We need a sub-micro digital servo with metal gears for our model aircraft range. It goes on the control surfaces of small sport planes, where plastic teeth strip after one hard landing. We'd sell it under our own brand and have it made under contract, about 100,000 a year. Customers swap it for whatever is in the plane, so it has to fit what's there: a 24 x 12 mm cut-out, two 1.7 mm screws 28 mm apart, arms for the 21-tooth, 4.8 mm spline with an M2 screw in the middle, and the usual three-way receiver plug (0.64 mm pins, 2.54 mm apart). Give them at least 220 mm of lead, and give us a flat of at least 7 x 5 mm on top for our label.

At 6 V we want 0.157 N m at stall and 0.08 s per 60 degrees unloaded. That's 15.7 N at the pushrod on a 10 mm arm; in flight it mostly sees up to a third, say 0.05 N m. It runs on 4.8 to 6 V from the receiver, and the normal 1 to 2 ms pulse should swing it 90 degrees. Free play at the arm has to stay under 1.5 degrees or the surfaces flutter. Keep it under 14 g with lead and plug, 36 mm over the mounting ends and 32 mm tall including the output. Expect dust and vibration, no water. Somebody will jam a surface, and that mustn't burn it out.

The factory does moulding, die casting, pressing, sintering, milling, turning, heat treatment, gear hobbing down to module 0.3 and board assembly. It buys in motors, bearings, drawn profiles, sensors, cable and fasteners from the usual trade suppliers.

## Design

**What the pushrod and a jammed surface ask for**

The speed of 0.08 s per 60° is 125 rpm at the output. The rated stall is 0.157 N m, but the parts must bear whatever the motor can really push through the gears. That comes to about 0.20 N m, or 20 N on a 10 mm arm, and I use it as the strength case. The cut-out limits the body to 24 x 12 mm, so height is the only free direction.

**Motor upright, sensor under the output**

With 0.8 mm walls the inside is about 22 mm long and 9.7 mm wide. A motor of 10 x 8 x 11.8 mm standing on end takes 10 mm of that length, and an 8.8 mm long potentiometer fits beside it. Laid lengthwise, the same motor with its rear boss and shaft takes 11.8 + 1.0 + 3.3 = 16.1 mm, and the sensor no longer fits next to it. So the motor stands at one end and the sensor hangs under the output at the other. The control board lies below the sensor and the gears run above both.

The gears use two axes: a fixed 1 mm pin in the middle, and the output's own axis. Giving the train one more shaft in the row would add 5.55 mm and push the motor through the end wall.

**Finding 200:1 in 9 mm wheels**

The motor is a brushed type wound for 6 V: 28,000 rpm, 6.7 ohm, 1.4 mN m stalled at 0.9 A. Lead and bridge add 0.4 ohm, so it draws 6 / 7.1 = 0.85 A and gives 1.32 mN m. Four stages of 9:44, 8:29, 9:28 and 8:29 make 200:1. The ideal torque is 0.264 N m, so the rating needs 60% efficiency. Four greased meshes at about 93% each give 75%, or 0.20 N m. Free speed is 28,000 / 200 = 140 rpm, or 0.071 s per 60°.

The first stage decides this. At module 0.3, the finest we can hob, its 5.3 mm centres hold 8:27 at best. The train then falls to 138:1 and about 0.14 N m, which is too weak. So stage one is module 0.2, which we buy as drawn brass: the pinion is cut from pinion wire, and the wheel is sliced from gear rod. A jam puts 1.32 / 0.9 = 1.5 N on a tooth, about 40 MPa at its root. A wheel moulded in acetal would bear that and save 0.3 g, but it would leave plastic teeth in a servo that is bought for its metal ones.

The later stages are hobbed at module 0.3. Wheels two and three are cut from hard brass strip. The output wheel takes 0.20 / 0.00435 = 46 N. With one tooth loaded at its tip, 46 x 0.615 / (2.0 x 0.417² / 6) is about 490 MPa. That would bend brass, so this wheel is 42CrMo4, bought at about 30 HRC, which yields above 650 MPa. The three small pinions are case-hardened 16MnCr5, because they turn on hard steel and their teeth work more often than those of the wheels they drive. Each has its teeth turned down to stubs at the foot, which bite into the wheel's bore.

Backlash is smallest where the arm feels it most: 0.05, 0.04, 0.03 and 0.025 mm from the motor on. The meshes alone add up to 0.5° at the output. Play in the bores brings my estimate to 1.25°.

**Holding the output straight**

The gear pushes below the bearing and the pushrod pulls above it. One 2 mm wide ball bearing can't resist that tilt alone. Letting the sensor's housing take the lower end would load the wiper. Instead an acetal coupler inside the output shaft grips the sensor's 1.5 mm hardened shaft, and the two run as one axle: in a 5 x 8 x 2 mm ball bearing at the top and in a journal in the gear deck 9 mm below.

Along the line of action the gear pushes with 46 / cos 20° = 49 N. The journal sees at most (49 x 3.8 + 20 x 4.7) / 9 = 31 N; gear two, which turns on the same shaft, takes a little off that. The sensor's shaft bends at the coupler's mouth to 31 x 4.1 / 0.331, about 380 MPa, which hardened 420 steel takes, with a yield point over 1,000 MPa. When both forces pull the same way, the ball bearing sees about 59 N; its static rating is to be confirmed with the supplier.

The 21-tooth spline is finer than module 0.3, so it can't be hobbed here either. The shaft is turned from drawn brass spline rod and pressed into the wheel from below until its head seats, so it can't be pulled out of the case. One 1 mm cross pin locks wheel to shaft, sets the coupler's angle and meets two stops in the top case at ±90°. Normal pulses use the middle half of that.

**A case in three mouldings**

The deck needs space above for gears and below for motor and sensor. In a two-part case it would be a loose third piece, so no moulding would be saved. So the middle section and deck are one moulding, closed by a top and a bottom. All three are PBT-GF30, with draft of 0.5° running both ways from the lower seam.

The mounting tabs belong to the top case, which also holds the ball bearing, so most of the pushrod's force reaches the airframe through one piece. Stepped lips at both seams are there against dust. Four 1.2 x 19 mm screws from below clamp the stack and cut their thread in the top case.

**Electronics and lead**

The 9.5 x 10.4 mm board is soldered straight to the sensor's three pins. It carries the controller, a 3.3 V regulator and a four-transistor bridge. The 260 mm, three-wire lead leaves at the floor of the output end, so the servo can be tilted into its cut-out. A bead in the bottom cover and a tongue on the middle case squeeze the 1 mm wires to 0.75 mm.

A jam heats the winding with 0.85² x 6.7 = 4.8 W. In a 3 g motor that is about 3.5 K every second, faster in the winding itself. So the control program, which isn't written yet, must drop to a third of full duty after 2 s without movement. That leaves at least (0.85 / 3)² x 6.7 = 0.54 W; how hot the winding then gets has to be worked out with the motor's supplier.

**Putting it together**

The gear pin goes into the deck, then motor and sensor are glued in from below. Gears one to three drop on alternate shafts. The output is pushed onto the sensor's greased shaft with an anvil behind the sensor. The top case follows with its bearing. Board and lead are soldered, then come the cover, the screws and the label. Four screws open it again, but pulling the output loads the sensor, so a damaged servo is best exchanged whole.

**Against the brief**

- Cut-out 24 x 12 mm: met, 23.6 x 11.5 mm. Screws: met, 2 mm holes at 28 mm for 1.7 mm screws. Spline and M2 thread: met, 21 teeth on 4.8 mm. Plug: met, for 0.64 mm pins at 2.54 mm.
- Over the ends: met, 32.0 mm of 36. Height: met, 28.3 mm of 32. Mass: to be weighed, 12.9 g of 14 calculated, partly on assumed weights of bought parts.
- Lead: met, 260 mm for 220. Label flat: met, 8 x 6 mm for 7 x 5.
- Swing of 90°: the mechanism has room for it, with 180° between stops. The travel per pulse is set in the control program and is to be tested.
- Stall torque and speed: to be tested. Both rest on a specially wound motor.
- Running load of 0.05 N m: to be tested for wear. It asks 0.05 / (200 x 0.75) = 0.33 mN m of the motor, a quarter of its stall torque.
- Supply of 4.8 to 6 V: to be tested at both ends.
- Free play: to be tested, 1.25° estimated.
- Metal gears: met, brass and steel in all four stages. The first wheel's wear against the brass motor pinion and how it takes a hard landing are to be tested before release.
- Jammed surface: to be tested. The board has no current or temperature sensor, so protection rests on the program still to be written.
- Dust and vibration: to be tested. There are no seals, and the spline's grooves run through the ball bearing to the gears; if grit follows them, they must be filled there.
- 100,000 a year: to be tested on first shots and first articles. Moulds, hobbing and bar work suit the number.

The weak spots are these. The moulded journal and pin seats must hold a 0.02 mm band. The pinions' bores must keep 0.015 mm of play through hardening. The coupler must go on without play and without hurting the sensor. The stops give the pin only 0.48 mm of bearing length, inside its chamfer, for 47 N, so they are for faults, not for daily use. Spread over the pin's whole width, that is 98 MPa on the moulding even without the blow of a running motor, and a round pin on a flat shoulder presses harder at first. So their strength must be worked out before release, and the pin made thicker if it falls short.

design.py (build123d, millimetres) builds the pieces and their assembly, and ends with product, the parts list, where each made piece names the folder of its shop programs. Its other words: bodies: what moves as one, the first standing still; joins: how the copies of a body hold; joints: a tree, each at 0 in the pose drawn; flexible: thin and springy; stops: copies that meet at the end of a range; couples: gears, screws, belts and cables; cables: drawn only; order: each copy with the way it comes from, and how far; show: about six seconds of the product at work; in_place: wound, tied or threaded where it sits; yearly: how many are made in a year; spec: the ratings, loads, sizes and flows of such a product; drives: what moves each axis; tools: tool points with their payload; tolerances: datums, sizes and fits that matter, by piece. Part 1 of 2:

FILE: design.py
"""Sub-micro digital metal-gear servo: 0.157 N m and 0.08 s/60 deg at 6 V, four spur stages of 200:1 in all."""
import math
from collections import namedtuple

from build123d import *

# ---------------------------------------------------------------- case (heights from the floor)
LENGTH, WIDTH, HEIGHT = 23.6, 11.5, 25.4
CORNER_R, EDGE_R, FOOT_R, BLEND_R = 1.0, 0.3, 0.7, 0.25
WALL, INSIDE_R = 0.8, 0.25
DRAFT = 0.5
LOW_SEAM, HIGH_SEAM = 5.0, 15.5
SEAM_GAP, SEAM_BREAK = 0.05, 0.08           # the parts seat on their lips and bosses, so each seam stays a fine line
LIP_W, LIP_H, LIP_PLAY = 0.34, 0.6, 0.06    # stepped dust lips
CRUSH, CRUSH_R = 0.03, 0.2                  # crush ribs centre the lips and grip the sensor
CRUSH_X, CRUSH_Y = 2.4, 7.0
TAB_SPAN, TAB_T, TAB_R = 32.0, 1.5, 0.8
TAB_PITCH, TAB_HOLE = 28.0, 2.0             # for a 24 x 12 cut-out and two 1.7 mm tapping screws
SHOULDER_Z = 23.0
CROWN_Z, CROWN_END, CROWN_DRAFT = 24.2, 4.9, 12
CROWN_W, CROWN_NOSE_W = 10.5, 9.6
BEVEL_Y, BEVEL_ANGLE = -9.7, 53
BOSS_D, BOSS_HOLE, BOSS_R = 9.2, 5.2, 0.4
LABEL_W, LABEL_L, LABEL_T, LABEL_R, LABEL_Y, LABEL_PLAY = 8.0, 6.0, 0.1, 0.5, -6.1, 0.1
DECK_UNDER, DECK_Z = 13.7, 14.55            # gear deck of the middle case
RIB_T, RIB_L, RIB_PLAY = 0.9, 1.2, 0.1      # the play is the glue line of motor and sensor
MOTOR_RIB_PITCH, POT_RIBS_Y = 4.0, (2.4, 6.6)
BREAK, LEAD_IN = 0.1, 0.3
SHORT_LEAD_IN = 0.2                         # where the seat is under 1 long, or its wall too thin for more

# ---------------------------------------------------------------- case screws, from below
SCREW_D, SCREW_L, SCREW_PITCH = 1.2, 19.0, 0.4
SCREW_HEAD_D, SCREW_HEAD_H = 1.8, 0.6
SCREW_X, SCREW_Y, SCREW_SEAT = 4.2, 10.25, 0.8
SCREW_CLEAR, SCREW_PILOT, SCREW_SINK = 1.4, 1.05, 2.05
PILOT_END = 21.8
POST_R, GEAR_POST_R = 1.45, 1.25
SCREWS = [(sx * SCREW_X, sy * SCREW_Y) for sy in (1, -1) for sx in (1, -1)]

# ---------------------------------------------------------------- gear train
# Each compound gear is a wheel pressed on a hobbed, case-hardened steel pinion. Wheels 2 and 3 are hobbed brass, the output wheel hobbed steel; the first wheel is sliced from drawn brass gear rod.
# The shop's finest hob is module 0.3, so stages 2 to 4 all have that module, and both gears of stage 1 are drawn
OUTPUT_Y, CENTRES, MOTOR_CENTRES = 5.9, 5.55, 5.3
PIN_Y = OUTPUT_Y - CENTRES
MOTOR_Y = PIN_Y - MOTOR_CENTRES
# Each mesh's backlash comes off its wheel's teeth, and is least where the output feels it most; with the bores' play, 1.25 deg at the output
PRESSURE_ANGLE, DEDENDUM = 20, 1.25
FINE_DEDENDUM = 1.4                         # the motor pinion's roots clear the wheel's tips when the centres are at their closest
ROOT_RISE, FULL_ROOT_RISE = 0.2, 0.64       # modules from the root to where its arc meets the flank; the first wheel's arc runs into the flank without a corner
Teeth = namedtuple("Teeth", "module count shift addendum backlash dedendum root_rise", defaults=[DEDENDUM, ROOT_RISE])
MOTOR_PINION, WHEEL_1 = Teeth(0.2, 9, 0.5, 0.9, 0, FINE_DEDENDUM), Teeth(0.2, 44, -0.5, 1, 0.05, root_rise=FULL_ROOT_RISE)
PINION_1, WHEEL_2 = Teeth(0.3, 8, 0.5, 0.9, 0), Teeth(0.3, 29, -0.5, 1, 0.04)
PINION_2, WHEEL_3 = Teeth(0.3, 9, 0.5, 0.9, 0), Teeth(0.3, 28, -0.5, 1, 0.03)
PINION_3, WHEEL_4 = Teeth(0.3, 8, 0.5, 0.9, 0), Teeth(0.3, 29, -0.5, 1, 0.025)
FACE_1, FACE_2, FACE_3, FACE_4 = 0.8, 0.8, 1.2, 2.0
# A pinion's foot has its teeth turned down to stubs, which bite in the wheel's bore like a knurl; the wheel seats on the full teeth
HUB, FOOT_BITE, FOOT_SHORT = 2.5, 0.06, 0.05        # the foot ends inside the wheel, whose smooth face takes the thrust
# Each shaft's stack floats by three films: under, between and over its two gears. At the ends of the float the wheels stay 0.2 apart
FILM, WHEEL_GAP = 0.05, 0.4
PAD_H, PAD_1_D, PAD_2_D = 0.2, 3.8, 4.6
GEAR_1_Z = DECK_Z + PAD_H + FILM
GEAR_2_Z = GEAR_1_Z + FACE_1 + WHEEL_GAP
GEAR_3_Z = GEAR_2_Z + FACE_2 + WHEEL_GAP
OUTPUT_Z = GEAR_3_Z + FACE_3 + WHEEL_GAP
COUPLER_Z, PIN_BOSS_Z = OUTPUT_Z - 0.1, OUTPUT_Z + FACE_4 + 0.3
GEAR_1_L = GEAR_3_Z - FILM - GEAR_1_Z
GEAR_2_L = COUPLER_Z - FILM - GEAR_2_Z
GEAR_3_L = PIN_BOSS_Z - FILM - GEAR_3_Z
MOTOR_PINION_Z, MOTOR_PINION_L, MOTOR_PINION_BORE = 14.6, 1.6, 0.98     # 0.01 to 0.03 tight on a shaft of 0.99 to 1
PIN_D, PIN_L, PIN_Z, PIN_BOSS_D = 1.0, 9.0, 14.0, 2.6
PIN_GRIP, PIN_END_GAP = 0.01, 0.2           # the pin is tight in blind holes in the deck and the top case
POT_SHAFT_D, RUN_PLAY = 1.5, 0.015
PIN_BORE, SENSOR_BORE = PIN_D + RUN_PLAY, POT_SHAFT_D + RUN_PLAY        # too small for the lathe's reamers and the grinder: a broach sizes these

# ---------------------------------------------------------------- output
SPLINE_TEETH, SPLINE_D, SPLINE_ROOT = 21, 4.8, 4.3      # 21-tooth micro servo spline
SPLINE_FOOT, SPLINE_FLANK = 0.55, 25                    # a tooth's width at the root, and its flanks' angle
SPLINE_TOP, SPLINE_BREAK = 28.3, 0.2
SPLINE_ROD_D = 5.3                                      # the shop can't hob so fine a spline: shaft of drawn rod and wheel are two pieces
ARM_THREAD, ARM_PITCH, ARM_THREAD_L = 2.0, 0.4, 4.0     # M2 for the arm's screw
BEARING_BORE, BEARING_D, BEARING_W, BEARING_Z = 5.0, 8.0, 2.0, 22.6     # MR85
SEAT_D, SEAT_PRESS = 4.99, 0.02                         # the shaft slides in the bearing; the thin boss grips it lightly, all round
RELIEF_D = 7.0                                          # over the bearing's inner ring
# The shaft is pressed through the wheel from below, until the head that is left of the rod's teeth seats in a countersink
OUTPUT_BORE, SHAFT_PRESS, HEAD_SINK = 5.0, 0.04, 0.6
SHAFT_L, SHAFT_SEAT_L = SPLINE_TOP - OUTPUT_Z, BEARING_Z + BEARING_W - OUTPUT_Z
COLLAR_D, COLLAR_L, THRUST_D, THRUST_H = 7.0, BEARING_Z - FILM - OUTPUT_Z, 6.0, 0.15
# One cross pin locks wheel and shaft, meets the stops with its outer end and clocks the coupler with its inner end
STOP_PIN_L, STOP_PIN_REACH, STOP_PIN_Z, STOP_PIN_HOLE = 3.5, 4.6, 21.5, 0.985
STOP_W, STOP_L, STOP_GAP = 1.0, 2.0, 8.04               # the bearing goes in between the two shoulders
TRAVEL = 90                                             # to each stop
# A long acetal bush in the output shaft grips the sensor's shaft and its flat without play. So the two are one axle, which runs in
# the ball bearing and in a journal of the deck, 9 apart; the sensor hangs under that journal and carries no gear force
POCKET_D, POCKET_L = 3.0, 5.2
COUPLER_L, COUPLER_CAP = OUTPUT_Z + POCKET_L - COUPLER_Z, 0.6
COUPLER_PRESS, ROUND_GRIP, FLAT_GRIP = 0.04, 0.01, 0.03
BORE_CLOSURE = COUPLER_PRESS                            # the bush's bore is moulded so much wider, and closes to its grip as the bush is pressed in

# ---------------------------------------------------------------- motor, potentiometer, board
MOTOR_D, MOTOR_FLATS, MOTOR_L = 10.0, 8.0, 11.8
MOTOR_BOSS_D, MOTOR_BOSS_H, MOTOR_REAR_H = 4.0, 0.6, 1.0        # the cover's floor backs the rear boss, 0.1 under it
MOTOR_SHAFT_D, MOTOR_SHAFT_L = 1.0, 3.3
MOTOR_HOLES, MOTOR_TAGS, MOTOR_CAP = 7.2, 7.3, 0.8
TAG_W, TAG_T, TAG_DROP, TAG_FOLD = 1.6, 0.2, 0.6, 1.1
POT_Z, POT_W, POT_L, POT_H, POT_BUSH_D, POT_BUSH_H = 12.2, 8.0, 8.8, 3.6, 3.0, 0.9
POT_SHAFT_TOP, POT_FLAT, POT_FLAT_L = 23.2, 1.2, 3.4    # POT_FLAT: across the D
POT_PIN_D, POT_PIN_PITCH, POT_PIN_Y = 0.5, 1.6, 1.4
JOURNAL_D, JOURNAL_OPEN, BUSH_PLAY = 1.52, 0.5, 0.02    # beside wheel 1 the journal is open from that far off its axis
BOARD_Z, BOARD_T, BOARD_W = 6.4, 0.8, 9.5
BOARD_POST_X, BOARD_POST_D = 4.5, 0.75
BOARD_Y0, BOARD_Y1, BOARD_CUT = 0.3, 10.7, 3.35
BOARD_HOLE = 0.7
LEAD_HOLE_PITCH, LEAD_HOLE_Y = 1.5, 8.3
MOTOR_WIRE_HOLES = [(-3.6, 5.1), (-3.6, 3.7)]

# ---------------------------------------------------------------- lead, plug and packing tie
WIRE_D, MOTOR_WIRE_D = 1.0, 0.6
LEAD_Z = WALL + WIRE_D / 2                  # the lead leaves the output end at the floor, so that the case tilts into its cut-out
NOTCH_W, NOTCH_DRAFT, NOTCH_PLAY, LEAD_SQUEEZE = 3.3, 3, 0.1, 0.25
# The ribbon's middle from the case to the plug: x, y, z, and its twist (0: flat, with the orange wire on the right)
LEAD = [
    (0, 12.2, LEAD_Z, 0), (-1.2, 15.1, 2, 0), (-6.1, 16.9, 3.9, 0), (-12.3, 14.8, 4.9, 10), (-20, 12.8, 5, 15), (-28.7, 9.6, 5, 10),
    (-36.7, 6.2, 5.1, -15), (-43.5, 2.4, 4.8, -55), (-48.5, 0.4, 3.9, -100), (-53.5, 0.4, 2.7, -120), (-58.3, 1.7, 2.1, -120), (-62.7, 3.9, 2.6, -110),
    (-65.9, 6.8, 3.3, -95), (-68, 9.8, 3.6, -90), (-70.6, 13.3, 4.6, -100), (-74.1, 14.7, 6.6, -105), (-77.2, 17, 7.2, -110), (-77.5, 21.9, 5.1, -100),
    (-74.5, 23, 2.9, -80), (-71.4, 20.5, 1.5, -75), (-69.2, 14.9, 2.6, -90), (-67.3, 10.6, 3, -90), (-64.8, 7.3, 3, -95), (-61.1, 4.9, 1.9, -115),
    (-56.3, 3.8, 1.2, -145), (-50.7, 3.2, 0.8, -170), (-44.6, 1.8, 1, -185), (-39.4, -0.2, 1.2, -215), (-37.8, -4.7, 3.4, -255), (-41, -7.7, 5.7, -270),
    (-47.1, -7.3, 5, -250), (-52.6, -6.8, 2, -240), (-57.4, -6.2, 1.4, -240), (-61.5, -2.7, 1.8, -240), (-64.9, 1.4, 2.6, -245), (-67.4, 5.5, 3.6, -250),
    (-69, 9.7, 3.2, -270), (-71.7, 12.5, 5.3, -290), (-74.9, 14.8, 9.7, -290), (-76.9, 19.9, 10.1, -300), (-73.9, 23.2, 5, -315), (-70.8, 20.8, 3.4, -345),
    (-68.1, 14.9, 4.4, -330), (-66.2, 10.7, 3.4, -275), (-63.3, 7.2, 3.6, -280), (-59.2, 4.3, 4, -285), (-54.5, 3, 3.4, -280), (-50.5, 3.4, 2.8, -315),
]
PLUG_L, PLUG_W, PLUG_T, PLUG_PITCH = 14.0, 7.9, 2.5, 2.54      # JR-type servo plug for 0.64 mm square pins, in rows 2.54 apart
GRIP_L, GRIP_W = 4.6, 9.5
LATCH_Z, LATCH_L, LATCH_DEPTH = 7.0, 2.2, 0.4
CAVITY, ENTRY, NOSE_T = 1.7, 0.9, 0.8
PLUG_AT, PLUG_HEADING, PLUG_RISE, PLUG_TWIST = (-47.8, 6.3, 3.7), 73, 37, 54
CRIMP_Z = 2.0
TIE_D, TIE_AT, TIE_TURN = 1.4, (-67.8, 10.1, 0), 33
TIE_LOOP_W, TIE_LOOP_H, TIE_LOOP_PITCH = 6.8, 5.3, 1.6
TIE_FIRST_END = [(-12.3, 9.0, 6.0), (-8.3, 4.9, 6.6), (-4.2, 0.7, 7.1), (-2.7, -1.0, 7.2), (-1.4, -2.1, 7.0), (0.2, -2.1, 6.6)]
TIE_LAST_END = [(-1.5, 1.2, 5.9), (-0.9, 0.9, 7.3), (-1.3, -0.2, 8.4), (-1.4, -1.6, 8.6), (-0.3, -3.2, 8.2), (1.5, -5.3, 8.0), (5.6, -10.3, 8.5), (9.8, -15.4, 9.0)]

UP, DOWN = (0, 0, 1), (0, 0, -1)
BASE = (Align.CENTER, Align.CENTER, Align.MIN)
HANGING = (Align.CENTER, Align.CENTER, Align.MAX)


def tip_d(teeth):
    return teeth.module * (teeth.count + 2 * (teeth.addendum + teeth.shift))


def gear_outline(teeth):
    """Involute spur teeth with round roots, the first one on +X."""
    m, count, shift, _, backlash, dedendum, root_rise = teeth
    alpha = math.radians(PRESSURE_ANGLE)
    pitch_r, tip_r = m * count / 2, tip_d(teeth) / 2
    base_r, root_r = pitch_r * math.cos(alpha), pitch_r + (shift - dedendum) * m
    thickness = m * (math.pi / 2 + 2 * shift * math.tan(alpha)) - backlash
    round_r = root_r + root_rise * m
    start_r = max(base_r, round_r)

    def flank(r, tooth, side):
        roll = math.acos(min(base_r / r, 1))
        half = thickness / (2 * pitch_r) + math.tan(alpha) - alpha - math.tan(roll) + roll
        angle = 2 * math.pi * tooth / count + side * half
        return r * math.cos(angle), r * math.sin(angle)

    # Two arcs follow each involute
    radii = [start_r + (tip_r - start_r) * share for share in (0, 0.1, 0.3, 0.65, 1)]
    with BuildLine(mode=Mode.PRIVATE) as tooth:
        for side in (-1, 1):
            if round_r < base_r:
                Line(flank(round_r, 0, side), flank(base_r, 0, side))
            ThreePointArc(*(flank(r, 0, side) for r in radii[:3]))
            ThreePointArc(*(flank(r, 0, side) for r in radii[2:]))
        RadiusArc(flank(tip_r, 0, -1), flank(tip_r, 0, 1), -tip_r)
        ThreePointArc(flank(round_r, 0, 1), Vector(root_r, 0).rotate(Axis.Z, 180 / count), flank(round_r, 1, -1))
    return Face(Wire([edge.rotate(Axis.Z, 360 * k / count) for k in range(count) for edge in tooth.edges()]))


def lean(z):
    """How far the draft has drawn the case's sides in at height z; they are widest at the low seam."""
    return abs(z - LOW_SEAM) * math.tan(math.radians(DRAFT))


def case_outline(z, inset=0.0):
    """The case's section at height z, or a line that far inside it."""
    step = lean(z) + inset
    with BuildSketch(Plane.XY.offset(z), mode=Mode.PRIVATE) as outline:
        RectangleRounded(WIDTH - 2 * step, LENGTH - 2 * step, CORNER_R - step)
    return outline.sketch


def room(mouth, floor, post_r):
    """The drafted room inside the walls and between the four screw posts, from height mouth to height floor."""
    step = lean(mouth) + WALL
    with BuildPart(mode=Mode.PRIVATE) as hollow:
        with BuildSketch(Plane.XY.offset(mouth)):
            Rectangle(WIDTH - 2 * step, LENGTH - 2 * step)
        extrude(amount=floor - mouth, taper=DRAFT)
        with BuildSketch(Plane.XY.offset(floor)):
            with Locations(*SCREWS):
                Circle(post_r)
        extrude(amount=mouth - floor, taper=DRAFT, mode=Mode.SUBTRACT)
        fillet(hollow.edges() - edges_at(hollow, mouth), INSIDE_R)
    return hollow.part


def edges_at(part, z):
    return part.edges().filter_by(lambda e: abs(e.bounding_box().min.Z - z) < 1e-3 and e.bounding_box().size.Z < 1e-3)


def crush_rib(length):
    """A round rib that stands on z = 0 and runs out in a lead-in."""
    with BuildPart(mode=Mode.PRIVATE) as rib:
        Cylinder(CRUSH_R, length, align=BASE)
        chamfer(edges_at(rib, length), 2 * BREAK, BREAK, reference=rib.faces().filter_by(GeomType.CYLINDER)[0])
    return rib.part


def lip_ribs(seam):
    """The places of the crush ribs on the lip at that seam."""
    inset = lean(seam) + LIP_W - CRUSH + CRUSH_R
    return [(sx * x, sy * y, seam - SEAM_GAP) for x, y in ((WIDTH / 2 - inset, CRUSH_Y), (CRUSH_X, LENGTH / 2 - inset)) for sx in (-1, 1) for sy in (-1, 1)]


def bevel_plane(inset=0.0):
    """The slope at the motor end of the top; its normal points out of the case."""
    normal = Vector(0, -math.sin(math.radians(BEVEL_ANGLE)), math.cos(math.radians(BEVEL_ANGLE)))
    return Plane(Vector(0, BEVEL_Y, CROWN_Z) - normal * inset, x_dir=(1, 0, 0), z_dir=normal)


def gear_room():
    """The hollow of the top case."""
    with BuildPart(mode=Mode.PRIVATE) as hollow:
        add(room(HIGH_SEAM, SHOULDER_Z - WALL, GEAR_POST_R))
        near, far = -SCREW_Y + GEAR_POST_R + 0.3, CROWN_END - 1.2
        with BuildSketch(Plane.XY.offset(SHOULDER_Z - WALL)):
            with Locations((0, (near + far) / 2)):
                RectangleRounded(CROWN_NOSE_W - 2.0, far - near, 0.4)
            with Locations((0, OUTPUT_Y)):
                Circle(BEARING_D / 2 + WALL, mode=Mode.SUBTRACT)
        extrude(amount=CROWN_Z - LABEL_T - SHOULDER_Z)
        split(bisect_by=bevel_plane(WALL), keep=Keep.BOTTOM)
    return hollow.part


def make_top_case():
    with BuildPart() as top:
        # Body, crown and end bevel
        extrude(case_outline(HIGH_SEAM), SHOULDER_Z - HIGH_SEAM, taper=DRAFT)
        fillet(edges_at(top, SHOULDER_Z), EDGE_R)
        with BuildSketch(Plane.XY.offset(SHOULDER_Z)):
            Polygon((-CROWN_NOSE_W / 2, -LENGTH / 2), (CROWN_NOSE_W / 2, -LENGTH / 2), (CROWN_W / 2, CROWN_END), (-CROWN_W / 2, CROWN_END), align=None)
            fillet(vertices().group_by(Axis.Y)[-1], 0.7)
        extrude(amount=CROWN_Z - SHOULDER_Z, taper=CROWN_DRAFT)
        fillet(edges_at(top, CROWN_Z), EDGE_R)
        split(bisect_by=bevel_plane(), keep=Keep.BOTTOM)
        fillet(top.faces().filter_by(bevel_plane())[0].edges(), BLEND_R)
        # Output boss
        with BuildSketch(Plane.XY.offset(SHOULDER_Z)):
            with Locations((0, OUTPUT_Y)):
                Circle(BOSS_D / 2)
        extrude(amount=HEIGHT - SHOULDER_Z, taper=2 * DRAFT)
        fillet(edges_at(top, HEIGHT), BOSS_R)
        # Mounting tabs
        with BuildPart() as tabs:
            with BuildSketch(Plane.XY.offset(HIGH_SEAM)):
                RectangleRounded(WIDTH - 2 * lean(HIGH_SEAM), TAB_SPAN, TAB_R)
            extrude(amount=TAB_T, taper=DRAFT)
            fillet(edges_at(tabs, HIGH_SEAM + TAB_T), BLEND_R)
        with BuildSketch(Plane.XY.offset(HIGH_SEAM)):
            with GridLocations(1, TAB_PITCH, 1, 2):
                Circle(TAB_HOLE / 2)
        extrude(amount=TAB_T, mode=Mode.SUBTRACT)
        # Label recess
        with BuildSketch(Plane.XY.offset(CROWN_Z)):
            with Locations((0, LABEL_Y)):
                RectangleRounded(LABEL_W + 2 * LABEL_PLAY, LABEL_L + 2 * LABEL_PLAY, LABEL_R + LABEL_PLAY)
        extrude(amount=-LABEL_T, mode=Mode.SUBTRACT)
        # Gear room and the rebate for the middle case's lip
        add(gear_room(), mode=Mode.SUBTRACT)
        extrude(case_outline(HIGH_SEAM, LIP_W), LIP_H, taper=DRAFT, mode=Mode.SUBTRACT)
        # Boss of the gear pin
        pin_r = (PIN_D - PIN_GRIP) / 2
        with Locations((0, PIN_Y, PIN_BOSS_Z)):
            Cylinder(PIN_BOSS_D / 2, CROWN_Z - WALL - PIN_BOSS_Z, align=BASE)
            Cylinder(pin_r, PIN_Z + PIN_L + PIN_END_GAP - PIN_BOSS_Z, align=BASE, mode=Mode.SUBTRACT)
            Cone(pin_r + LEAD_IN, pin_r, LEAD_IN, align=BASE, mode=Mode.SUBTRACT)
        # Lead-in of the bearing seat, and the two shoulders that the stop pin meets
        seat_r, ceiling, bearing_top = (BEARING_D - SEAT_PRESS) / 2, SHOULDER_Z - WALL, BEARING_Z + BEARING_W
        with Locations((0, OUTPUT_Y, ceiling)):
            Cone(seat_r + LEAD_IN, seat_r, LEAD_IN, align=BASE, mode=Mode.SUBTRACT)
        with Locations((0, OUTPUT_Y - PIN_D / 2, PIN_BOSS_Z)):
            with GridLocations(STOP_GAP + STOP_W, 1, 2, 1):
                Box(STOP_W, STOP_L, BEARING_Z - PIN_BOSS_Z, align=(Align.CENTER, Align.MAX, Align.MIN))
        # Bearing seat, with a relief over the inner ring
        with BuildSketch(Plane.XZ.offset(-OUTPUT_Y)):
            Polygon((0, ceiling), (seat_r, ceiling), (seat_r, bearing_top), (RELIEF_D / 2, bearing_top), (RELIEF_D / 2, bearing_top + BREAK),
                    (BOSS_HOLE / 2, bearing_top + BREAK), (BOSS_HOLE / 2, HEIGHT), (0, HEIGHT), align=None)
        revolve(axis=Axis((0, OUTPUT_Y, 0), (0, 0, 1)), mode=Mode.SUBTRACT)
        # Pilot holes of the case screws
        with Locations(*((x, y, HIGH_SEAM + LIP_H) for x, y in SCREWS)):
            Cone(SCREW_PILOT / 2, SCREW_PILOT / 2 - 0.04, PILOT_END - HIGH_SEAM - LIP_H, align=BASE, mode=Mode.SUBTRACT)
            Cone(SCREW_D / 2 + 0.05, SCREW_PILOT / 2 - 0.05, 0.3, align=BASE, mode=Mode.SUBTRACT)
    return top.part


def notch_section(bottom, top, play=0.0):
    """The lead's notch between two heights, as seen from the output end."""
    low, high = (NOTCH_W / 2 - play + (z - WALL) * math.tan(math.radians(NOTCH_DRAFT)) for z in (bottom, top))
    with BuildSketch(Plane.XZ.offset(-LENGTH / 2), mode=Mode.PRIVATE) as section:
        Polygon((-low, bottom), (low, bottom), (high, top), (-high, top), align=None)
    return section.sketch


def tongue():
    """It hangs from the middle case, fills the cover's notch and presses on the lead."""
    tip = LEAD_Z + WIRE_D / 2
    with BuildPart(mode=Mode.PRIVATE) as blade:
        with BuildSketch(Plane.XY.offset(LOW_SEAM + LIP_H)):
            with Locations((0, LENGTH / 2 - SEAM_GAP / 2)):
                Rectangle(2 * NOTCH_W, RIB_T, align=(Align.CENTER, Align.MAX))
        extrude(amount=tip - LOW_SEAM - LIP_H, taper=DRAFT)
        extrude(notch_section(tip, LOW_SEAM + LIP_H, NOTCH_PLAY), WALL, both=True, mode=Mode.INTERSECT)
    return blade.part


def pocket_ribs():
    """The partition, and the ribs that key motor and sensor, each with a lead-in. The board seats on their ends."""
    ends, motor_r = BOARD_Z + BOARD_T, MOTOR_D / 2 + RIB_PLAY
    with BuildPart(mode=Mode.PRIVATE) as ribs:
        with BuildSketch(Plane.XY.offset(DECK_UNDER)):
            with Locations((0, MOTOR_Y + motor_r + WALL)):
                Rectangle(WIDTH - WALL, WALL + 0.2, align=(Align.CENTER, Align.MAX))
            with Locations((0, MOTOR_Y)):
                Circle(motor_r, mode=Mode.SUBTRACT)
                with GridLocations(MOTOR_FLATS + 2 * RIB_PLAY + RIB_L, MOTOR_RIB_PITCH, 2, 2):
                    Rectangle(RIB_L, RIB_T)
            with Locations((0, MOTOR_Y - motor_r)):
                Rectangle(RIB_T, RIB_L, align=(Align.CENTER, Align.MAX))
            with Locations(*((0, y) for y in POT_RIBS_Y)):
                with GridLocations(POT_W + 2 * RIB_PLAY + RIB_L, 1, 2, 1):
                    Rectangle(RIB_L, RIB_T)
        extrude(amount=ends - DECK_UNDER, taper=DRAFT)
        with BuildSketch(Plane.XY.offset(ends)):
            with Locations((0, MOTOR_Y)):
                Circle(motor_r + LEAD_IN)
                Rectangle(MOTOR_FLATS + 2 * (RIB_PLAY + LEAD_IN), 2 * MOTOR_D, mode=Mode.INTERSECT)
            with Locations((0, sum(POT_RIBS_Y) / 2)):
                Rectangle(POT_W + 2 * (RIB_PLAY + LEAD_IN), POT_RIBS_Y[1] - POT_RIBS_Y[0] + 2 * RIB_T)
        extrude(amount=2 * LEAD_IN, taper=30, mode=Mode.SUBTRACT)
    return ribs.part


def make_middle_case():
    # Gear deck above; motor pocket, sensor pocket and board seat below
    lip_top = HIGH_SEAM + LIP_H
    with BuildPart() as middle:
        # Body, with a lip above and a rebate below
        extrude(case_outline(LOW_SEAM), HIGH_SEAM - SEAM_GAP - LOW_SEAM, taper=DRAFT)
        chamfer(edges_at(middle, HIGH_SEAM - SEAM_GAP), SEAM_BREAK)
        extrude(case_outline(HIGH_SEAM - SEAM_GAP, LIP_W + LIP_PLAY), LIP_H + SEAM_GAP, taper=DRAFT)
        chamfer(edges_at(middle, lip_top), BREAK)
        with Locations(*lip_ribs(HIGH_SEAM)):
            add(crush_rib(LIP_H))
        extrude(case_outline(LOW_SEAM, LIP_W), LIP_H, taper=DRAFT, mode=Mode.SUBTRACT)
        # Rooms under and over the deck
        add(room(LOW_SEAM, DECK_UNDER, POST_R), mode=Mode.SUBTRACT)
        add(room(lip_top, DECK_Z, GEAR_POST_R), mode=Mode.SUBTRACT)
        add(tongue())
        add(pocket_ribs())
        # Boss of the journal, tied to the walls by cross ribs; the sensor seats on them, between four crush ribs
        with BuildSketch(Plane.XY.offset(DECK_UNDER)):
            with Locations((0, OUTPUT_Y)):
                Circle(PAD_2_D / 2)
            with Locations(*((0, y) for y in POT_RIBS_Y)):
                Rectangle(POT_W + RIB_L, RIB_T)
        extrude(amount=POT_Z - DECK_UNDER, taper=DRAFT)
        with Locations(*(Location((side * (POT_W / 2 - CRUSH + CRUSH_R), y, POT_Z), (180, 0, 0)) for side in (-1, 1) for y in POT_RIBS_Y)):
            add(crush_rib(POT_H - 1))
        # Thrust pads of gears 1 and 2; the second carries the journal on up, open toward wheel 1
        with Locations((0, PIN_Y, DECK_Z)):
            Cylinder(PAD_1_D / 2, PAD_H, align=BASE)
        with BuildSketch(Plane.XY.offset(DECK_Z)):
            with Locations((0, OUTPUT_Y)):
                Circle(PAD_2_D / 2)
            with Locations((0, OUTPUT_Y - JOURNAL_OPEN)):
                Rectangle(2 * PAD_2_D, PAD_2_D, align=(Align.CENTER, Align.MAX), mode=Mode.SUBTRACT)
        extrude(amount=GEAR_2_Z - FILM - DECK_Z, taper=DRAFT)
        chamfer(edges_at(middle, GEAR_2_Z - FILM), BREAK)
        # Seat of the sensor's bush, and the journal of its shaft
        bush_r, journal_r, bush_top = (POT_BUSH_D + BUSH_PLAY) / 2, JOURNAL_D / 2, POT_Z + POT_BUSH_H + BREAK
        with BuildSketch(Plane.XZ.offset(-OUTPUT_Y)):
            Polygon((0, POT_Z), (bush_r + LEAD_IN, POT_Z), (bush_r, POT_Z + LEAD_IN), (bush_r, bush_top), (journal_r + LEAD_IN, bush_top),
                    (journal_r, bush_top + LEAD_IN), (journal_r, GEAR_2_Z), (0, GEAR_2_Z), align=None)
        revolve(axis=Axis((0, OUTPUT_Y, 0), (0, 0, 1)), mode=Mode.SUBTRACT)
        # Seats of the motor's boss and the gear pin
        boss_r, pin_r = (MOTOR_BOSS_D + BUSH_PLAY) / 2, (PIN_D - PIN_GRIP) / 2
        with Locations((0, MOTOR_Y, DECK_UNDER)):
            Cylinder(boss_r, DECK_Z - DECK_UNDER, align=BASE, mode=Mode.SUBTRACT)
            Cone(boss_r + SHORT_LEAD_IN, boss_r, SHORT_LEAD_IN, align=BASE, mode=Mode.SUBTRACT)
        with Locations((0, PIN_Y, DECK_Z + PAD_H)):
            Cylinder(pin_r, DECK_Z + PAD_H - PIN_Z, align=HANGING, mode=Mode.SUBTRACT)
            Cone(pin_r, pin_r + SHORT_LEAD_IN, BREAK, align=HANGING, mode=Mode.SUBTRACT)
        # Screw holes, cored from both ends
        half = (HIGH_SEAM - LOW_SEAM) / 2
        with Locations(*((x, y, LOW_SEAM + LIP_H + half) for x, y in SCREWS)):
            Cone(SCREW_CLEAR / 2 - 0.05, SCREW_CLEAR / 2, half, align=BASE, mode=Mode.SUBTRACT)
            Cone(SCREW_CLEAR / 2, SCREW_CLEAR / 2 - 0.05, half, align=HANGING, mode=Mode.SUBTRACT)
    return middle.part


def make_bottom_cover():
    rim, lip_top = LOW_SEAM - SEAM_GAP, LOW_SEAM + LIP_H
    with BuildPart() as cover:
        extrude(case_outline(rim), -rim, taper=DRAFT)
        fillet(edges_at(cover, 0), FOOT_R)
        # Lip and room
        extrude(case_outline(rim, LIP_W + LIP_PLAY), lip_top - rim, taper=DRAFT)
        chamfer(edges_at(cover, lip_top), BREAK)
        with Locations(*lip_ribs(LOW_SEAM)):
            add(crush_rib(LIP_H))
        add(room(lip_top, WALL, POST_R), mode=Mode.SUBTRACT)
        # Notch for the lead, with a bead that bites into its insulation
        extrude(notch_section(WALL, lip_top), 1.5 * WALL, both=True, mode=Mode.SUBTRACT)
        with Locations((0, (LENGTH - WALL) / 2, WALL)):
            Cylinder(LEAD_SQUEEZE, NOTCH_W + 2 * BREAK, rotation=(0, 90, 0))
        # Posts that back the board and the sensor on it, each on a rib of the wall
        posts = [(side * BOARD_POST_X, y) for side in (-1, 1) for y in POT_RIBS_Y]
        with BuildSketch(Plane.XY.offset(WALL)):
            with Locations(*posts):
                Rectangle(RIB_L, RIB_T)
        extrude(amount=lip_top - WALL, taper=DRAFT)
        with BuildSketch(Plane.XY.offset(lip_top)):
            with Locations(*posts):
                Circle(BOARD_POST_D / 2)
        extrude(amount=BOARD_Z - BREAK - lip_top, taper=DRAFT)
        # Screw holes with sunk heads
        with Locations(*SCREWS):
            Cylinder(SCREW_SINK / 2, SCREW_SEAT, align=BASE, mode=Mode.SUBTRACT)
            Cone(SCREW_CLEAR / 2 - 0.06, SCREW_CLEAR / 2 + 0.04, lip_top, align=BASE, mode=Mode.SUBTRACT)
    return cover.part


def make_label():
    with BuildPart() as label:
        with BuildSketch():
            RectangleRounded(LABEL_W, LABEL_L, LABEL_R)
        extrude(amount=LABEL_T)
    return label.part


def pinion(teeth, length, bore, face):
    """It stands as in its wheel, whose underside is z = 0, and runs on a steel shaft."""
    foot_r, tip_r, bore_r = (HUB + FOOT_BITE) / 2, tip_d(teeth) / 2, bore / 2
    with BuildPart() as part:
        with BuildSketch(Plane.XZ):
            Polygon((bore_r + SHORT_LEAD_IN, FOOT_SHORT), (foot_r - SHORT_LEAD_IN, FOOT_SHORT), (foot_r, FOOT_SHORT + SHORT_LEAD_IN), (foot_r, face),
                    (tip_r + BREAK, face), (tip_r + BREAK, length - 2 * BREAK), (tip_r - BREAK, length), (bore_r, length),
                    (bore_r, FOOT_SHORT + SHORT_LEAD_IN), align=None)
        revolve(axis=Axis.Z)
        extrude(gear_outline(teeth), length, dir=UP, mode=Mode.INTERSECT)
    return part.part


def make_first_pinion():
    return pinion(PINION_1, GEAR_1_L, PIN_BORE, FACE_1)


def make_second_pinion():
    return pinion(PINION_2, GEAR_2_L, SENSOR_BORE, FACE_2)


def make_third_pinion():
    return pinion(PINION_3, GEAR_3_L, PIN_BORE, FACE_3)


def wheel(teeth, face):
    with BuildPart() as part:
        extrude(gear_outline(teeth), face, dir=UP)
        Cylinder(HUB / 2, face, align=BASE, mode=Mode.SUBTRACT)
    return part.part


def make_first_gear():
    return wheel(WHEEL_1, FACE_1)


def make_second_gear():
    return wheel(WHEEL_2, FACE_2)


def make_third_gear():
    return wheel(WHEEL_3, FACE_3)


def make_motor_pinion():
    with BuildPart() as part:
        extrude(gear_outline(MOTOR_PINION), MOTOR_PINION_L, dir=UP)
        Cylinder(MOTOR_PINION_BORE / 2, MOTOR_PINION_L, align=BASE, mode=Mode.SUBTRACT)
        Cone(MOTOR_PINION_BORE / 2 + BREAK, MOTOR_PINION_BORE / 2, BREAK, align=BASE, mode=Mode.SUBTRACT)
    return part.part


def spline_corners():
    """The corners of the drawn rod's straight-sided spline; the first tooth is on +X."""
    corners = []
    for k in range(SPLINE_TEETH):
        for side, d in ((-1, SPLINE_ROOT), (-1, SPLINE_ROD_D), (1, SPLINE_ROD_D), (1, SPLINE_ROOT)):
            half = SPLINE_FOOT / 2 - (d - SPLINE_ROOT) / 2 * math.tan(math.radians(SPLINE_FLANK))
            angle = 2 * math.pi * k / SPLINE_TEETH + side * math.asin(2 * half / d)
            corners.append((d / 2 * math.cos(angle), d / 2 * math.sin(angle)))
    return corners


def make_output_gear():
    """Wheel and collar, with a thrust face for the bearing's inner ring; the stop pin's hole is on +X."""
    with BuildPart() as gear:
        extrude(gear_outline(WHEEL_4), FACE_4, dir=UP)
        Cylinder(COLLAR_D / 2, COLLAR_L - THRUST_H, align=BASE)
        Cylinder(THRUST_D / 2, COLLAR_L, align=BASE)
        Cylinder(OUTPUT_BORE / 2, COLLAR_L, align=BASE, mode=Mode.SUBTRACT)
        Cone(OUTPUT_BORE / 2 + HEAD_SINK, OUTPUT_BORE / 2, HEAD_SINK, align=BASE, mode=Mode.SUBTRACT)
        with BuildSketch(Plane.YZ):
            with Locations((0, STOP_PIN_Z - OUTPUT_Z)):
                Circle(STOP_PIN_HOLE / 2)
        extrude(amount=COLLAR_D, mode=Mode.SUBTRACT)
    return gear.part


def make_output_shaft():
    """Splined from end to end: the teeth form the head, their lands seat wheel and bearing, and the top takes the arm."""
    head, press, seat, tip, core = SPLINE_ROD_D / 2 + BREAK, (OUTPUT_BORE + SHAFT_PRESS) / 2, SEAT_D / 2, SPLINE_D / 2, (ARM_THREAD - ARM_PITCH) / 2
    cone = OUTPUT_BORE / 2 + HEAD_SINK
    with BuildPart() as shaft:
        with BuildSketch(Plane.XZ):
            Polygon((POCKET_D / 2 + LEAD_IN, 0), (head, 0), (head, cone - head), (press, cone - press), (press, COLLAR_L - LEAD_IN), (seat, COLLAR_L),
                    (seat, SHAFT_SEAT_L), (tip, SHAFT_SEAT_L + LEAD_IN), (tip, SHAFT_L - SPLINE_BREAK), (tip - SPLINE_BREAK, SHAFT_L),
                    (ARM_THREAD / 2, SHAFT_L), (ARM_THREAD / 2, SHAFT_L - ARM_THREAD_L), (core, SHAFT_L - ARM_THREAD_L), (core, POCKET_L),
                    (POCKET_D / 2, POCKET_L), (POCKET_D / 2, LEAD_IN), align=None)
        revolve(axis=Axis.Z)
        with BuildSketch():
            Polygon(*spline_corners(), align=None)
        extrude(amount=SHAFT_L, mode=Mode.INTERSECT)
        with BuildSketch(Plane.YZ):
            with Locations((0, STOP_PIN_Z - OUTPUT_Z)):
                Circle(STOP_PIN_HOLE / 2)
        extrude(amount=SPLINE_ROD_D, mode=Mode.SUBTRACT)
    return shaft.part


def make_sensor_coupler():
    """A capped bush; its mouth's face bears on pinion 2. The bore's flat and the groove for the stop pin are on +X, so it fits one way only."""
    outside, bore, depth = (POCKET_D + COUPLER_PRESS) / 2, (POT_SHAFT_D - ROUND_GRIP + BORE_CLOSURE) / 2, COUPLER_L - COUPLER_CAP
    flat, flat_z = POT_FLAT - POT_SHAFT_D / 2 - FLAT_GRIP + BORE_CLOSURE / 2, POT_SHAFT_TOP - POT_FLAT_L + 2 * BREAK - COUPLER_Z
    with BuildPart() as coupler:
        Cylinder(outside, COUPLER_L, align=BASE)
        chamfer(edges_at(coupler, COUPLER_L), LEAD_IN)
        with BuildPart(mode=Mode.SUBTRACT):
            Cylinder(bore, depth, align=BASE)
            Cone(bore + SHORT_LEAD_IN, bore, SHORT_LEAD_IN, align=BASE)
            with BuildSketch(Plane.XZ):
                Polygon((flat + 2 * LEAD_IN, flat_z - LEAD_IN), (flat + 2 * LEAD_IN, depth), (flat, depth), (flat, flat_z + LEAD_IN), align=None)
            extrude(amount=POT_SHAFT_D, both=True, mode=Mode.SUBTRACT)
        with Locations((STOP_PIN_REACH - STOP_PIN_L - FILM, 0, STOP_PIN_Z - PIN_D / 2 - BREAK - COUPLER_Z)):
            Box(PIN_D, PIN_D, COUPLER_L, align=(Align.MIN, Align.CENTER, Align.MIN), mode=Mode.SUBTRACT)
    return coupler.part


def make_motor_can():
    """Front face on z = 0; its two tags are folded flat."""
    with BuildPart() as can:
        with BuildSketch():
            Circle(MOTOR_D / 2)
            Rectangle(MOTOR_FLATS, MOTOR_D + 1, mode=Mode.INTERSECT)
        extrude(amount=-MOTOR_L)
        fillet(edges_at(can, 0), 0.4)
        Cylinder(MOTOR_BOSS_D / 2, MOTOR_BOSS_H, align=BASE)
        with Locations((0, 0, -MOTOR_L)):
            Cylinder(MOTOR_BOSS_D / 2, MOTOR_REAR_H, align=HANGING)
            with PolarLocations(MOTOR_TAGS / 2, 2, 90):
                Box(TAG_T, TAG_W, TAG_DROP, align=HANGING)
                with Locations((-TAG_T / 2, 0, -TAG_DROP)):
                    Box(TAG_FOLD, TAG_W, TAG_T, align=(Align.MIN, Align.CENTER, Align.MIN))
        with GridLocations(1, MOTOR_HOLES, 1, 2):
            Cylinder(0.7, 0.8, align=HANGING, mode=Mode.SUBTRACT)
        with Locations((0, 0, -1.4)):
            Cylinder(3.0, MOTOR_L - 2 * MOTOR_CAP - 1.4, align=HANGING, mode=Mode.SUBTRACT)
        with Locations((0, 0, MOTOR_BOSS_H)):
            Cylinder(MOTOR_SHAFT_D / 2 + 0.02, MOTOR_L + MOTOR_BOSS_H + 0.4, align=HANGING, mode=Mode.SUBTRACT)
    return can.part


def make_motor_rotor():
    with BuildPart() as rotor:
        with Locations((0, 0, MOTOR_SHAFT_L)):
            Cylinder(MOTOR_SHAFT_D / 2, MOTOR_SHAFT_L + MOTOR_L + 0.3, align=HANGING)
        with Locations((0, 0, -1.5)):
            Cylinder(1.0, 8.6, align=HANGING)
        with Locations((0, 0, -2.0)):
            Cylinder(2.85, 6.2, align=HANGING)
            with PolarLocations(2.3, 3):
                Box(1.6, 0.7, 6.2, align=HANGING, mode=Mode.SUBTRACT)
    return rotor.part


def make_pot_body():
    """Top face on z = 0; three pins reach down through the board."""
    with BuildPart() as body:
        with BuildSketch() as plan:
            with Locations((0, POT_W / 2)):
                Rectangle(POT_W, POT_L, align=(Align.CENTER, Align.MAX))
            fillet(plan.vertices().group_by(Axis.Y)[-1], 3.0)
        extrude(amount=-POT_H)
        chamfer(edges_at(body, 0), SHORT_LEAD_IN)
        Cylinder(POT_BUSH_D / 2, POT_BUSH_H, align=BASE)
        with Locations((0, POT_PIN_Y - OUTPUT_Y, -POT_H)):
            with GridLocations(POT_PIN_PITCH, 1, 3, 1):
                Cylinder(POT_PIN_D / 2, POT_Z - POT_H - BOARD_Z + 0.6, align=HANGING)
        with Locations((0, 0, POT_BUSH_H)):
            Cylinder(POT_SHAFT_D / 2 + 0.02, POT_H + POT_BUSH_H - 0.4, align=HANGING, mode=Mode.SUBTRACT)
        with Locations((0, 0, -1.0)):
            Cylinder(3.0, 1.2, align=HANGING, mode=Mode.SUBTRACT)
    return body.part


def make_pot_shaft():
    """Shaft and wiper; the flat faces +X."""
    top = POT_SHAFT_TOP - POT_Z
    with BuildPart() as shaft:
        with Locations((0, 0, top)):
            Cylinder(POT_SHAFT_D / 2, top + POT_H - 0.5, align=HANGING)
        chamfer(edges_at(shaft, top), SHORT_LEAD_IN)
        with Locations((POT_FLAT - POT_SHAFT_D / 2, 0, top)):
            Box(POT_SHAFT_D, POT_SHAFT_D, POT_FLAT_L, align=(Align.MIN, Align.CENTER, Align.MAX), mode=Mode.SUBTRACT)
        with Locations((0, 0, -1.05)):
            Cylinder(2.8, 1.1, align=HANGING)
    return shaft.part


def ring(bore, outside):
    with BuildPart() as part:
        Cylinder(outside / 2, BEARING_W, align=BASE)
        Cylinder(bore / 2, BEARING_W, align=BASE, mode=Mode.SUBTRACT)
        chamfer(part.edges().filter_by(GeomType.CIRCLE), BREAK)
    return part.part


def make_bearing_inner_ring():
    return ring(BEARING_BORE, 6.7)


def make_bearing_outer_ring():
    return ring(6.8, BEARING_D)


def ground_pin(length):
    with BuildPart() as pin:
        Cylinder(PIN_D / 2, length, align=BASE)
        chamfer(pin.edges().filter_by(GeomType.CIRCLE), BREAK)
    return pin.part


def make_gear_pin():
    return ground_pin(PIN_L)


def make_stop_pin():
    return ground_pin(STOP_PIN_L)


def make_case_screw():
    with BuildPart() as screw:
        Cylinder(SCREW_HEAD_D / 2, SCREW_HEAD_H, align=BASE)
        fillet(edges_at(screw, SCREW_HEAD_H), 0.25)
        Cylinder(SCREW_D / 2, SCREW_L, align=HANGING)
        chamfer(edges_at(screw, -SCREW_L), 0.2)
        with Locations((0, 0, SCREW_HEAD_H)):
            with PolarLocations(0, 2, 0, 180):
                Box(1.1, 0.25, 0.45, align=HANGING, mode=Mode.SUBTRACT)
    return screw.part


def make_plug_housing():
    """Wires enter at z = 0; the grip widens it at both edges, and the latch windows lie in +Y."""
    with BuildPart() as housing:
        with BuildSketch() as section:
            Rectangle(PLUG_W, PLUG_T)
            chamfer(section.vertices().group_by(Axis.Y)[0], 0.3)
        extrude(amount=PLUG_L)
        Box(GRIP_W, PLUG_T, GRIP_L, align=BASE)
        with Locations((0, PLUG_T / 2, LATCH_Z)):
            Box(PLUG_W, 2 * LATCH_DEPTH, LATCH_L, align=BASE, mode=Mode.SUBTRACT)
            with GridLocations(PLUG_PITCH, 1, 3, 1):
                Box(CAVITY - 0.4, PLUG_T, LATCH_L, align=BASE, mode=Mode.SUBTRACT)
        with GridLocations(PLUG_PITCH, 1, 3, 1):
            Box(CAVITY, CAVITY, PLUG_L - NOSE_T, align=BASE, mode=Mode.SUBTRACT)
            Box(ENTRY, ENTRY, PLUG_L, align=BASE, mode=Mode.SUBTRACT)
        with BuildSketch(Plane.XY.offset(PLUG_L)):
            with GridLocations(PLUG_PITCH, 1, 3, 1):
                Rectangle(CAVITY, CAVITY)
        extrude(amount=-0.45, taper=45, mode=Mode.SUBTRACT)
    return housing.part


def make_plug_contact():
    """Crimp barrel, web and socket box, with the lance that catches in the housing's window."""
    box, sheet, box_z = CAVITY - 0.06, 0.2, LATCH_Z + 0.2
    with BuildPart() as contact:
        with Locations((0, 0, CRIMP_Z)):
            Cylinder(box / 2, 3.4, align=BASE)
            Cylinder(WIRE_D / 2, 1.4, align=BASE, mode=Mode.SUBTRACT)
            with Locations((0, (sheet - box) / 2 + 0.05, 1.4)):
                Box(0.8, sheet, box_z - CRIMP_Z, align=BASE)
        with Locations((0, 0, box_z)):
            Box(box, box, PLUG_L - NOSE_T - box_z, align=BASE)
            Box(0.64, box - 2 * sheet - 0.2, PLUG_L, align=BASE, mode=Mode.SUBTRACT)
        with BuildSketch(Plane.YZ):
            Polygon((box / 2 - 0.1, box_z + 1.5), (box / 2 - 0.1, box_z + 0.3), (box / 2 + 0.2, LATCH_Z), (box / 2 + 0.35, LATCH_Z + 0.1), align=None)
        extrude(amount=0.4, both=True)
    return contact.part


def make_twist_tie():
    """Two turns round the bundle, which runs along Y, and both ends twisted over."""
    turns = [(TIE_LOOP_W / 2 * math.cos(math.radians(a)), -1.7 + (30 - a) / 360 * TIE_LOOP_PITCH,
              (TIE_D + TIE_LOOP_H * (1 + math.sin(math.radians(a)))) / 2) for a in range(30, -600, -30)]
    with BuildPart() as tie:
        with BuildLine() as path:
            Spline(*TIE_FIRST_END, *turns, *TIE_LAST_END)
        with BuildSketch(Plane(path.line @ 0, z_dir=path.line % 0)):
            Circle(TIE_D / 2)
        sweep()
    return tie.part


POT_HOLES = [(k * POT_PIN_PITCH, POT_PIN_Y) for k in (-1, 0, 1)]
LEAD_HOLES = [(k * LEAD_HOLE_PITCH, LEAD_HOLE_Y) for k in (-1, 0, 1)]
BOARD_OUTLINE = [(-BOARD_W / 2, BOARD_Y0), (BOARD_W / 2, BOARD_Y0), (BOARD_W / 2, BOARD_Y1 - BOARD_CUT), (BOARD_W / 2 - BOARD_CUT, BOARD_Y1),
                 (BOARD_CUT - BOARD_W / 2, BOARD_Y1), (-BOARD_W / 2, BOARD_Y1 - BOARD_CUT)]


def make_control_board():
    with BuildPart() as board:
        with BuildSketch():
            Polygon(*BOARD_OUTLINE, align=None)
            with Locations(*POT_HOLES, *LEAD_HOLES, *MOTOR_WIRE_HOLES):
                Circle(BOARD_HOLE / 2, mode=Mode.SUBTRACT)
        extrude(amount=BOARD_T)
    return board.part


def on_shaft(y, z, turn=0.0):
    return Location((0, y, z), (0, 0, turn))


def across(way, twist):
    """The unit vector from the ribbon's red wire to its orange one."""
    right = way.cross(Vector(UP)).normalized()
    return right * math.cos(math.radians(twist)) + right.cross(way) * math.sin(math.radians(twist))


def ways(points):
    """The direction of a smooth line through the points at each of them."""
    steps = [b - a for a, b in zip(points, points[1:])]
    inner = [(a.normalized() * b.length + b.normalized() * a.length).normalized() for a, b in zip(steps, steps[1:])]
    return [Vector(0, 1, 0), *inner, PLUG.z_dir]


def cable(d, finish, stations):
    return {"d": d, "finish": finish, "through": [["case", [round(v, 3) for v in at], [round(v, 3) for v in way]] for at, way in stations]}

def lead_wire(side, finish):
    """One wire of the ribbon (side -1, 0 or 1), from its hole in the board to its contact's crimp."""
    middle = [*(Vector(row[:3]) for row in LEAD), PLUG.origin]
    twists = [*(row[3] for row in LEAD), PLUG_TWIST]
    spread = [WIRE_D] * (len(LEAD) - 1) + [(WIRE_D + PLUG_PITCH) / 2, PLUG_PITCH]
    points = [at + across(way, twist) * side * pitch for at, way, twist, pitch in zip(middle, ways(middle), twists, spread)]
    bend = 3 * WIRE_D
    inside = [((*LEAD_HOLES[side + 1], BOARD_Z), DOWN), ((*LEAD_HOLES[side + 1], LEAD_Z + bend), DOWN), ((side * WIRE_D, LEAD_HOLE_Y + bend, LEAD_Z), (0, 1, 0))]
    return cable(WIRE_D, finish, [*inside, *zip(points, ways(points)), (points[-1] + PLUG.z_dir * (CRIMP_Z + 1.4), PLUG.z_dir)])


def motor_wires():
    """From the board down to the cover's floor, and under the can to the two tags."""
    z, tag = DECK_UNDER - MOTOR_L - TAG_DROP + TAG_T / 2, (MOTOR_TAGS - TAG_T) / 2 + TAG_FOLD
    (x, far), (_, near) = MOTOR_WIRE_HOLES
    bend = 3.0
    return [cable(MOTOR_WIRE_D, "red plastic", [((x, near, BOARD_Z), DOWN), ((x / 2, near, z + bend), (0.4, 0, -1)), ((0, MOTOR_Y + tag + 1, z), (0, -1, 0)),
                                                ((0, MOTOR_Y + tag, z), (0, -1, 0))]),
            cable(MOTOR_WIRE_D, "white plastic", [((x, far, BOARD_Z), DOWN), ((x, far, z + bend), DOWN), ((x, far - bend, z), (0, -1, 0)),
                                                  ((x, MOTOR_Y - 1.4, z), (0, -1, 0)), ((-TAG_W / 2, MOTOR_Y - tag + TAG_FOLD / 3, z), (1, 0, 0))])]


PLUG_WAY = Vector(1, 0, 0).rotate(Axis.Y, -PLUG_RISE).rotate(Axis.Z, PLUG_HEADING)
PLUG = Plane(PLUG_AT, x_dir=across(PLUG_WAY, PLUG_TWIST), z_dir=PLUG_WAY)

if __name__ == "__main__":
    screw, contact = make_case_screw(), make_plug_contact()
    assembly = Compound(children=[
        Location((0, 0, 0)) * make_middle_case(),  # Middle case-1
        Location((0, 0, 0)) * make_top_case(),  # Top case-1
        Location((0, 0, 0)) * make_bottom_cover(),  # Bottom cover-1
        Location((0, LABEL_Y, CROWN_Z - LABEL_T)) * make_label(),  # Label-1
        *[Location((x, y, SCREW_SEAT), (180, 0, 0)) * screw for x, y in SCREWS],  # Case screw
        on_shaft(MOTOR_Y, DECK_UNDER) * make_motor_can(),  # Motor can-1
        on_shaft(MOTOR_Y, DECK_UNDER) * make_motor_rotor(),  # Motor rotor-1
        on_shaft(MOTOR_Y, MOTOR_PINION_Z, 90) * make_motor_pinion(),  # Motor pinion-1
        on_shaft(PIN_Y, PIN_Z) * make_gear_pin(),  # Gear pin-1
        on_shaft(PIN_Y, GEAR_1_Z, 90 + 180 / WHEEL_1.count) * make_first_gear(),  # First gear-1
        on_shaft(PIN_Y, GEAR_1_Z, 90) * make_first_pinion(),  # First pinion-1
        on_shaft(OUTPUT_Y, GEAR_2_Z, 90) * make_second_gear(),  # Second gear-1
        on_shaft(OUTPUT_Y, GEAR_2_Z, -90) * make_second_pinion(),  # Second pinion-1
        on_shaft(PIN_Y, GEAR_3_Z, 90 + 180 / WHEEL_3.count) * make_third_gear(),  # Third gear-1
        on_shaft(PIN_Y, GEAR_3_Z, 90) * make_third_pinion(),  # Third pinion-1
        on_shaft(OUTPUT_Y, OUTPUT_Z, 90) * make_output_gear(),  # Output gear-1
        on_shaft(OUTPUT_Y, OUTPUT_Z, 90) * make_output_shaft(),  # Output shaft-1
        Location((0, OUTPUT_Y + STOP_PIN_REACH, STOP_PIN_Z), (90, 0, 0)) * make_stop_pin(),  # Stop pin-1
        on_shaft(OUTPUT_Y, COUPLER_Z, 90) * make_sensor_coupler(),  # Sensor coupler-1
        on_shaft(OUTPUT_Y, BEARING_Z) * make_bearing_inner_ring(),  # Bearing inner ring-1
        on_shaft(OUTPUT_Y, BEARING_Z) * make_bearing_outer_ring(),  # Bearing outer ring-1
        on_shaft(OUTPUT_Y, POT_Z) * make_pot_body(),  # Potentiometer body-1
        on_shaft(OUTPUT_Y, POT_Z, 90) * make_pot_shaft(),  # Potentiometer shaft-1
        Location((0, 0, BOARD_Z)) * make_control_board(),  # Control board-1
        Location(PLUG) * make_plug_housing(),  # Plug housing-1
        *[Location(PLUG) * Pos(k * PLUG_PITCH, 0, 0) * contact for k in (-1, 0, 1)],  # Plug contact
        Location(TIE_AT, (0, 0, TIE_TURN)) * make_twist_tie(),  # Twist tie-1
    ])

STALL_TORQUE = 0.157
# The motor has a catalogue frame, and is ordered with a 6 V winding and rare-earth magnets; these are the figures that its supplier must meet.
# Behind lead and bridge (0.4 ohm) it gives 1.32 mN m, so the rated stall torque needs 60% of efficiency, where the greased train has about 75%
MOTOR_OHMS = 6.7
MOTOR = "brushed DC motor 10 x 8 x 11.8, shaft 1, rare-earth magnets, wound for 6 V, 28000 rpm, stall 1.4 mN m at 0.9 A"
SENSOR = f"servo potentiometer 8 mm, 5k linear, 220 deg, hardened and ground shaft {POT_SHAFT_D} with one flat"
BEARING = "ball bearing MR85, 5 x 8 x 2"
SERVO_PLUG = "JR-type servo plug for DC supply and signal, 6 V 3 A, three crimp sockets at 2.54 mm"
CASE = {"material": "PBT-GF30", "finish": "black plastic"}
BRASS = {"material": "brass C360", "finish": "brass"}
STRIP_BRASS = {"material": "brass C260", "finish": "brass"}
ACETAL = {"material": "acetal (POM)", "finish": "white plastic"}
STEEL = {"material": "alloy steel 42CrMo4", "finish": "steel"}      # cut as sold, about 30 HRC, so that it can be drilled with its shaft
PINION_STEEL = {"material": "case-hardening steel 16MnCr5", "finish": "steel"}
COMPOUND_GEARS = ("First", "Second", "Third")


def spindle(name, y, z):
    return {"name": name, "type": "hinge", "on": "case", "moves": name, "at": [0, y, z], "axis": UP}


product = {
    "name": "Sub-micro digital metal-gear servo",
    "yearly": 100000,
    "pieces": {
        "Top case": {"folder": "top_case", **CASE},
        "Middle case": {"folder": "middle_case", **CASE},
        "Bottom cover": {"folder": "bottom_cover", **CASE},
        "Label": {"folder": "label", "material": "PET", "finish": "#26262a plastic"},
        "Motor pinion": {"folder": "motor_pinion", **BRASS},
        "First gear": {"folder": "first_gear", **BRASS},
        "First pinion": {"folder": "first_pinion", **PINION_STEEL},
        "Second gear": {"folder": "second_gear", **STRIP_BRASS},
        "Second pinion": {"folder": "second_pinion", **PINION_STEEL},
        "Third gear": {"folder": "third_gear", **STRIP_BRASS},
        "Third pinion": {"folder": "third_pinion", **PINION_STEEL},
        "Output gear": {"folder": "output_gear", **STEEL},
        "Sensor coupler": {"folder": "sensor_coupler", **ACETAL},
        "Output shaft": {"folder": "output_shaft", **BRASS},
        "Control board": {"folder": "control_board", "material": "FR4", "finish": "green"},
        "Motor can": {"bought": MOTOR, "material": "steel", "finish": "nickel", "grams": 2.1},
        "Motor rotor": {"bought": MOTOR, "material": "steel", "finish": "steel", "grams": 0.9},
        "Potentiometer body": {"bought": SENSOR, "material": "PBT", "finish": "green plastic", "grams": 0.4},
        "Potentiometer shaft": {"bought": SENSOR, "material": "stainless steel 420", "finish": "steel", "grams": 0.22},
        "Bearing inner ring": {"bought": BEARING, "material": "bearing steel 100Cr6", "finish": "steel", "grams": 0.11},
        "Bearing outer ring": {"bought": BEARING, "material": "bearing steel 100Cr6", "finish": "steel", "grams": 0.14},
        "Gear pin": {"bought": f"dowel pin {PIN_D:g} h5 x {PIN_L:g}, hardened and ground", "material": "bearing steel 100Cr6", "finish": "steel"},
        "Stop pin": {"bought": f"dowel pin {PIN_D:g} h5 x {STOP_PIN_L:g}, hardened and ground", "material": "bearing steel 100Cr6", "finish": "steel"},
        "Plug housing": {"bought": SERVO_PLUG, "material": "PBT", "finish": "black plastic"},
        "Plug contact": {"bought": SERVO_PLUG, "material": "phosphor bronze", "finish": "gold", "grams": 0.05},
        "Twist tie": {"bought": "twist tie 1.4 x 80, PVC on soft steel wire", "material": "PVC", "finish": "black plastic", "grams": 0.25, "flexible": True},
        "Case screw": {"bought": f"pan head tapping screw for plastics {SCREW_D} x {SCREW_L:g}, cross recess PH00", "material": "steel", "finish": "nickel",
                       "threads": [{"male": True, "d": SCREW_D, "pitch": -SCREW_PITCH, "from": [0, 0, -SCREW_L + 5], "to": [0, 0, -SCREW_L]}]},
    },
    "bodies": {
        "case": ["Middle case-1"],
        # The bearing's inner ring is a slip fit on the shaft, and the sensor's shaft a push fit in the coupler; both count as fast to the output
        "output": ["Output gear-1", "Output shaft-1", "Stop pin-1", "Sensor coupler-1", "Bearing inner ring-1", "Potentiometer shaft-1"],
        "gear 3": ["Third gear-1", "Third pinion-1"],
        "gear 2": ["Second gear-1", "Second pinion-1"],
        "gear 1": ["First gear-1", "First pinion-1"],
        "rotor": ["Motor rotor-1", "Motor pinion-1"],
    },
    "joins": [
        ["Motor pinion-1", "Motor rotor-1", "press"],
        *([f"{name} pinion-1", f"{name} gear-1", "press"] for name in COMPOUND_GEARS),
        ["Output shaft-1", "Output gear-1", "press"],
        ["Stop pin-1", "Output gear-1", "press"],
        ["Sensor coupler-1", "Output shaft-1", "press"],
        ["Gear pin-1", "Middle case-1", "press"],
        ["Gear pin-1", "Top case-1", "press"],
        ["Bearing outer ring-1", "Top case-1", "press"],    # a light press, with a shoulder above and the output wheel's collar under the bearing
        ["Motor can-1", "Middle case-1", "glue"],
        ["Potentiometer body-1", "Middle case-1", "glue"],
        ["Control board-1", "Potentiometer body-1", "solder"],
        ["Label-1", "Top case-1", "glue"],
    ],
    "joints": [
        # The range is that between the stops; pulses of 1 to 2 ms use the middle half of it
        {**spindle("output", OUTPUT_Y, BEARING_Z), "range": [-TRAVEL, TRAVEL]},
        spindle("gear 3", PIN_Y, GEAR_3_Z),
        spindle("gear 2", OUTPUT_Y, GEAR_2_Z),      # it runs on the sensor's shaft, which turns with the output; its angle counts from the case
        spindle("gear 1", PIN_Y, GEAR_1_Z),
        spindle("rotor", MOTOR_Y, DECK_UNDER),
    ],
    "stops": [{"joint": "output", "at": end, "between": ["Stop pin-1", "Top case-1"]} for end in (-TRAVEL, TRAVEL)],
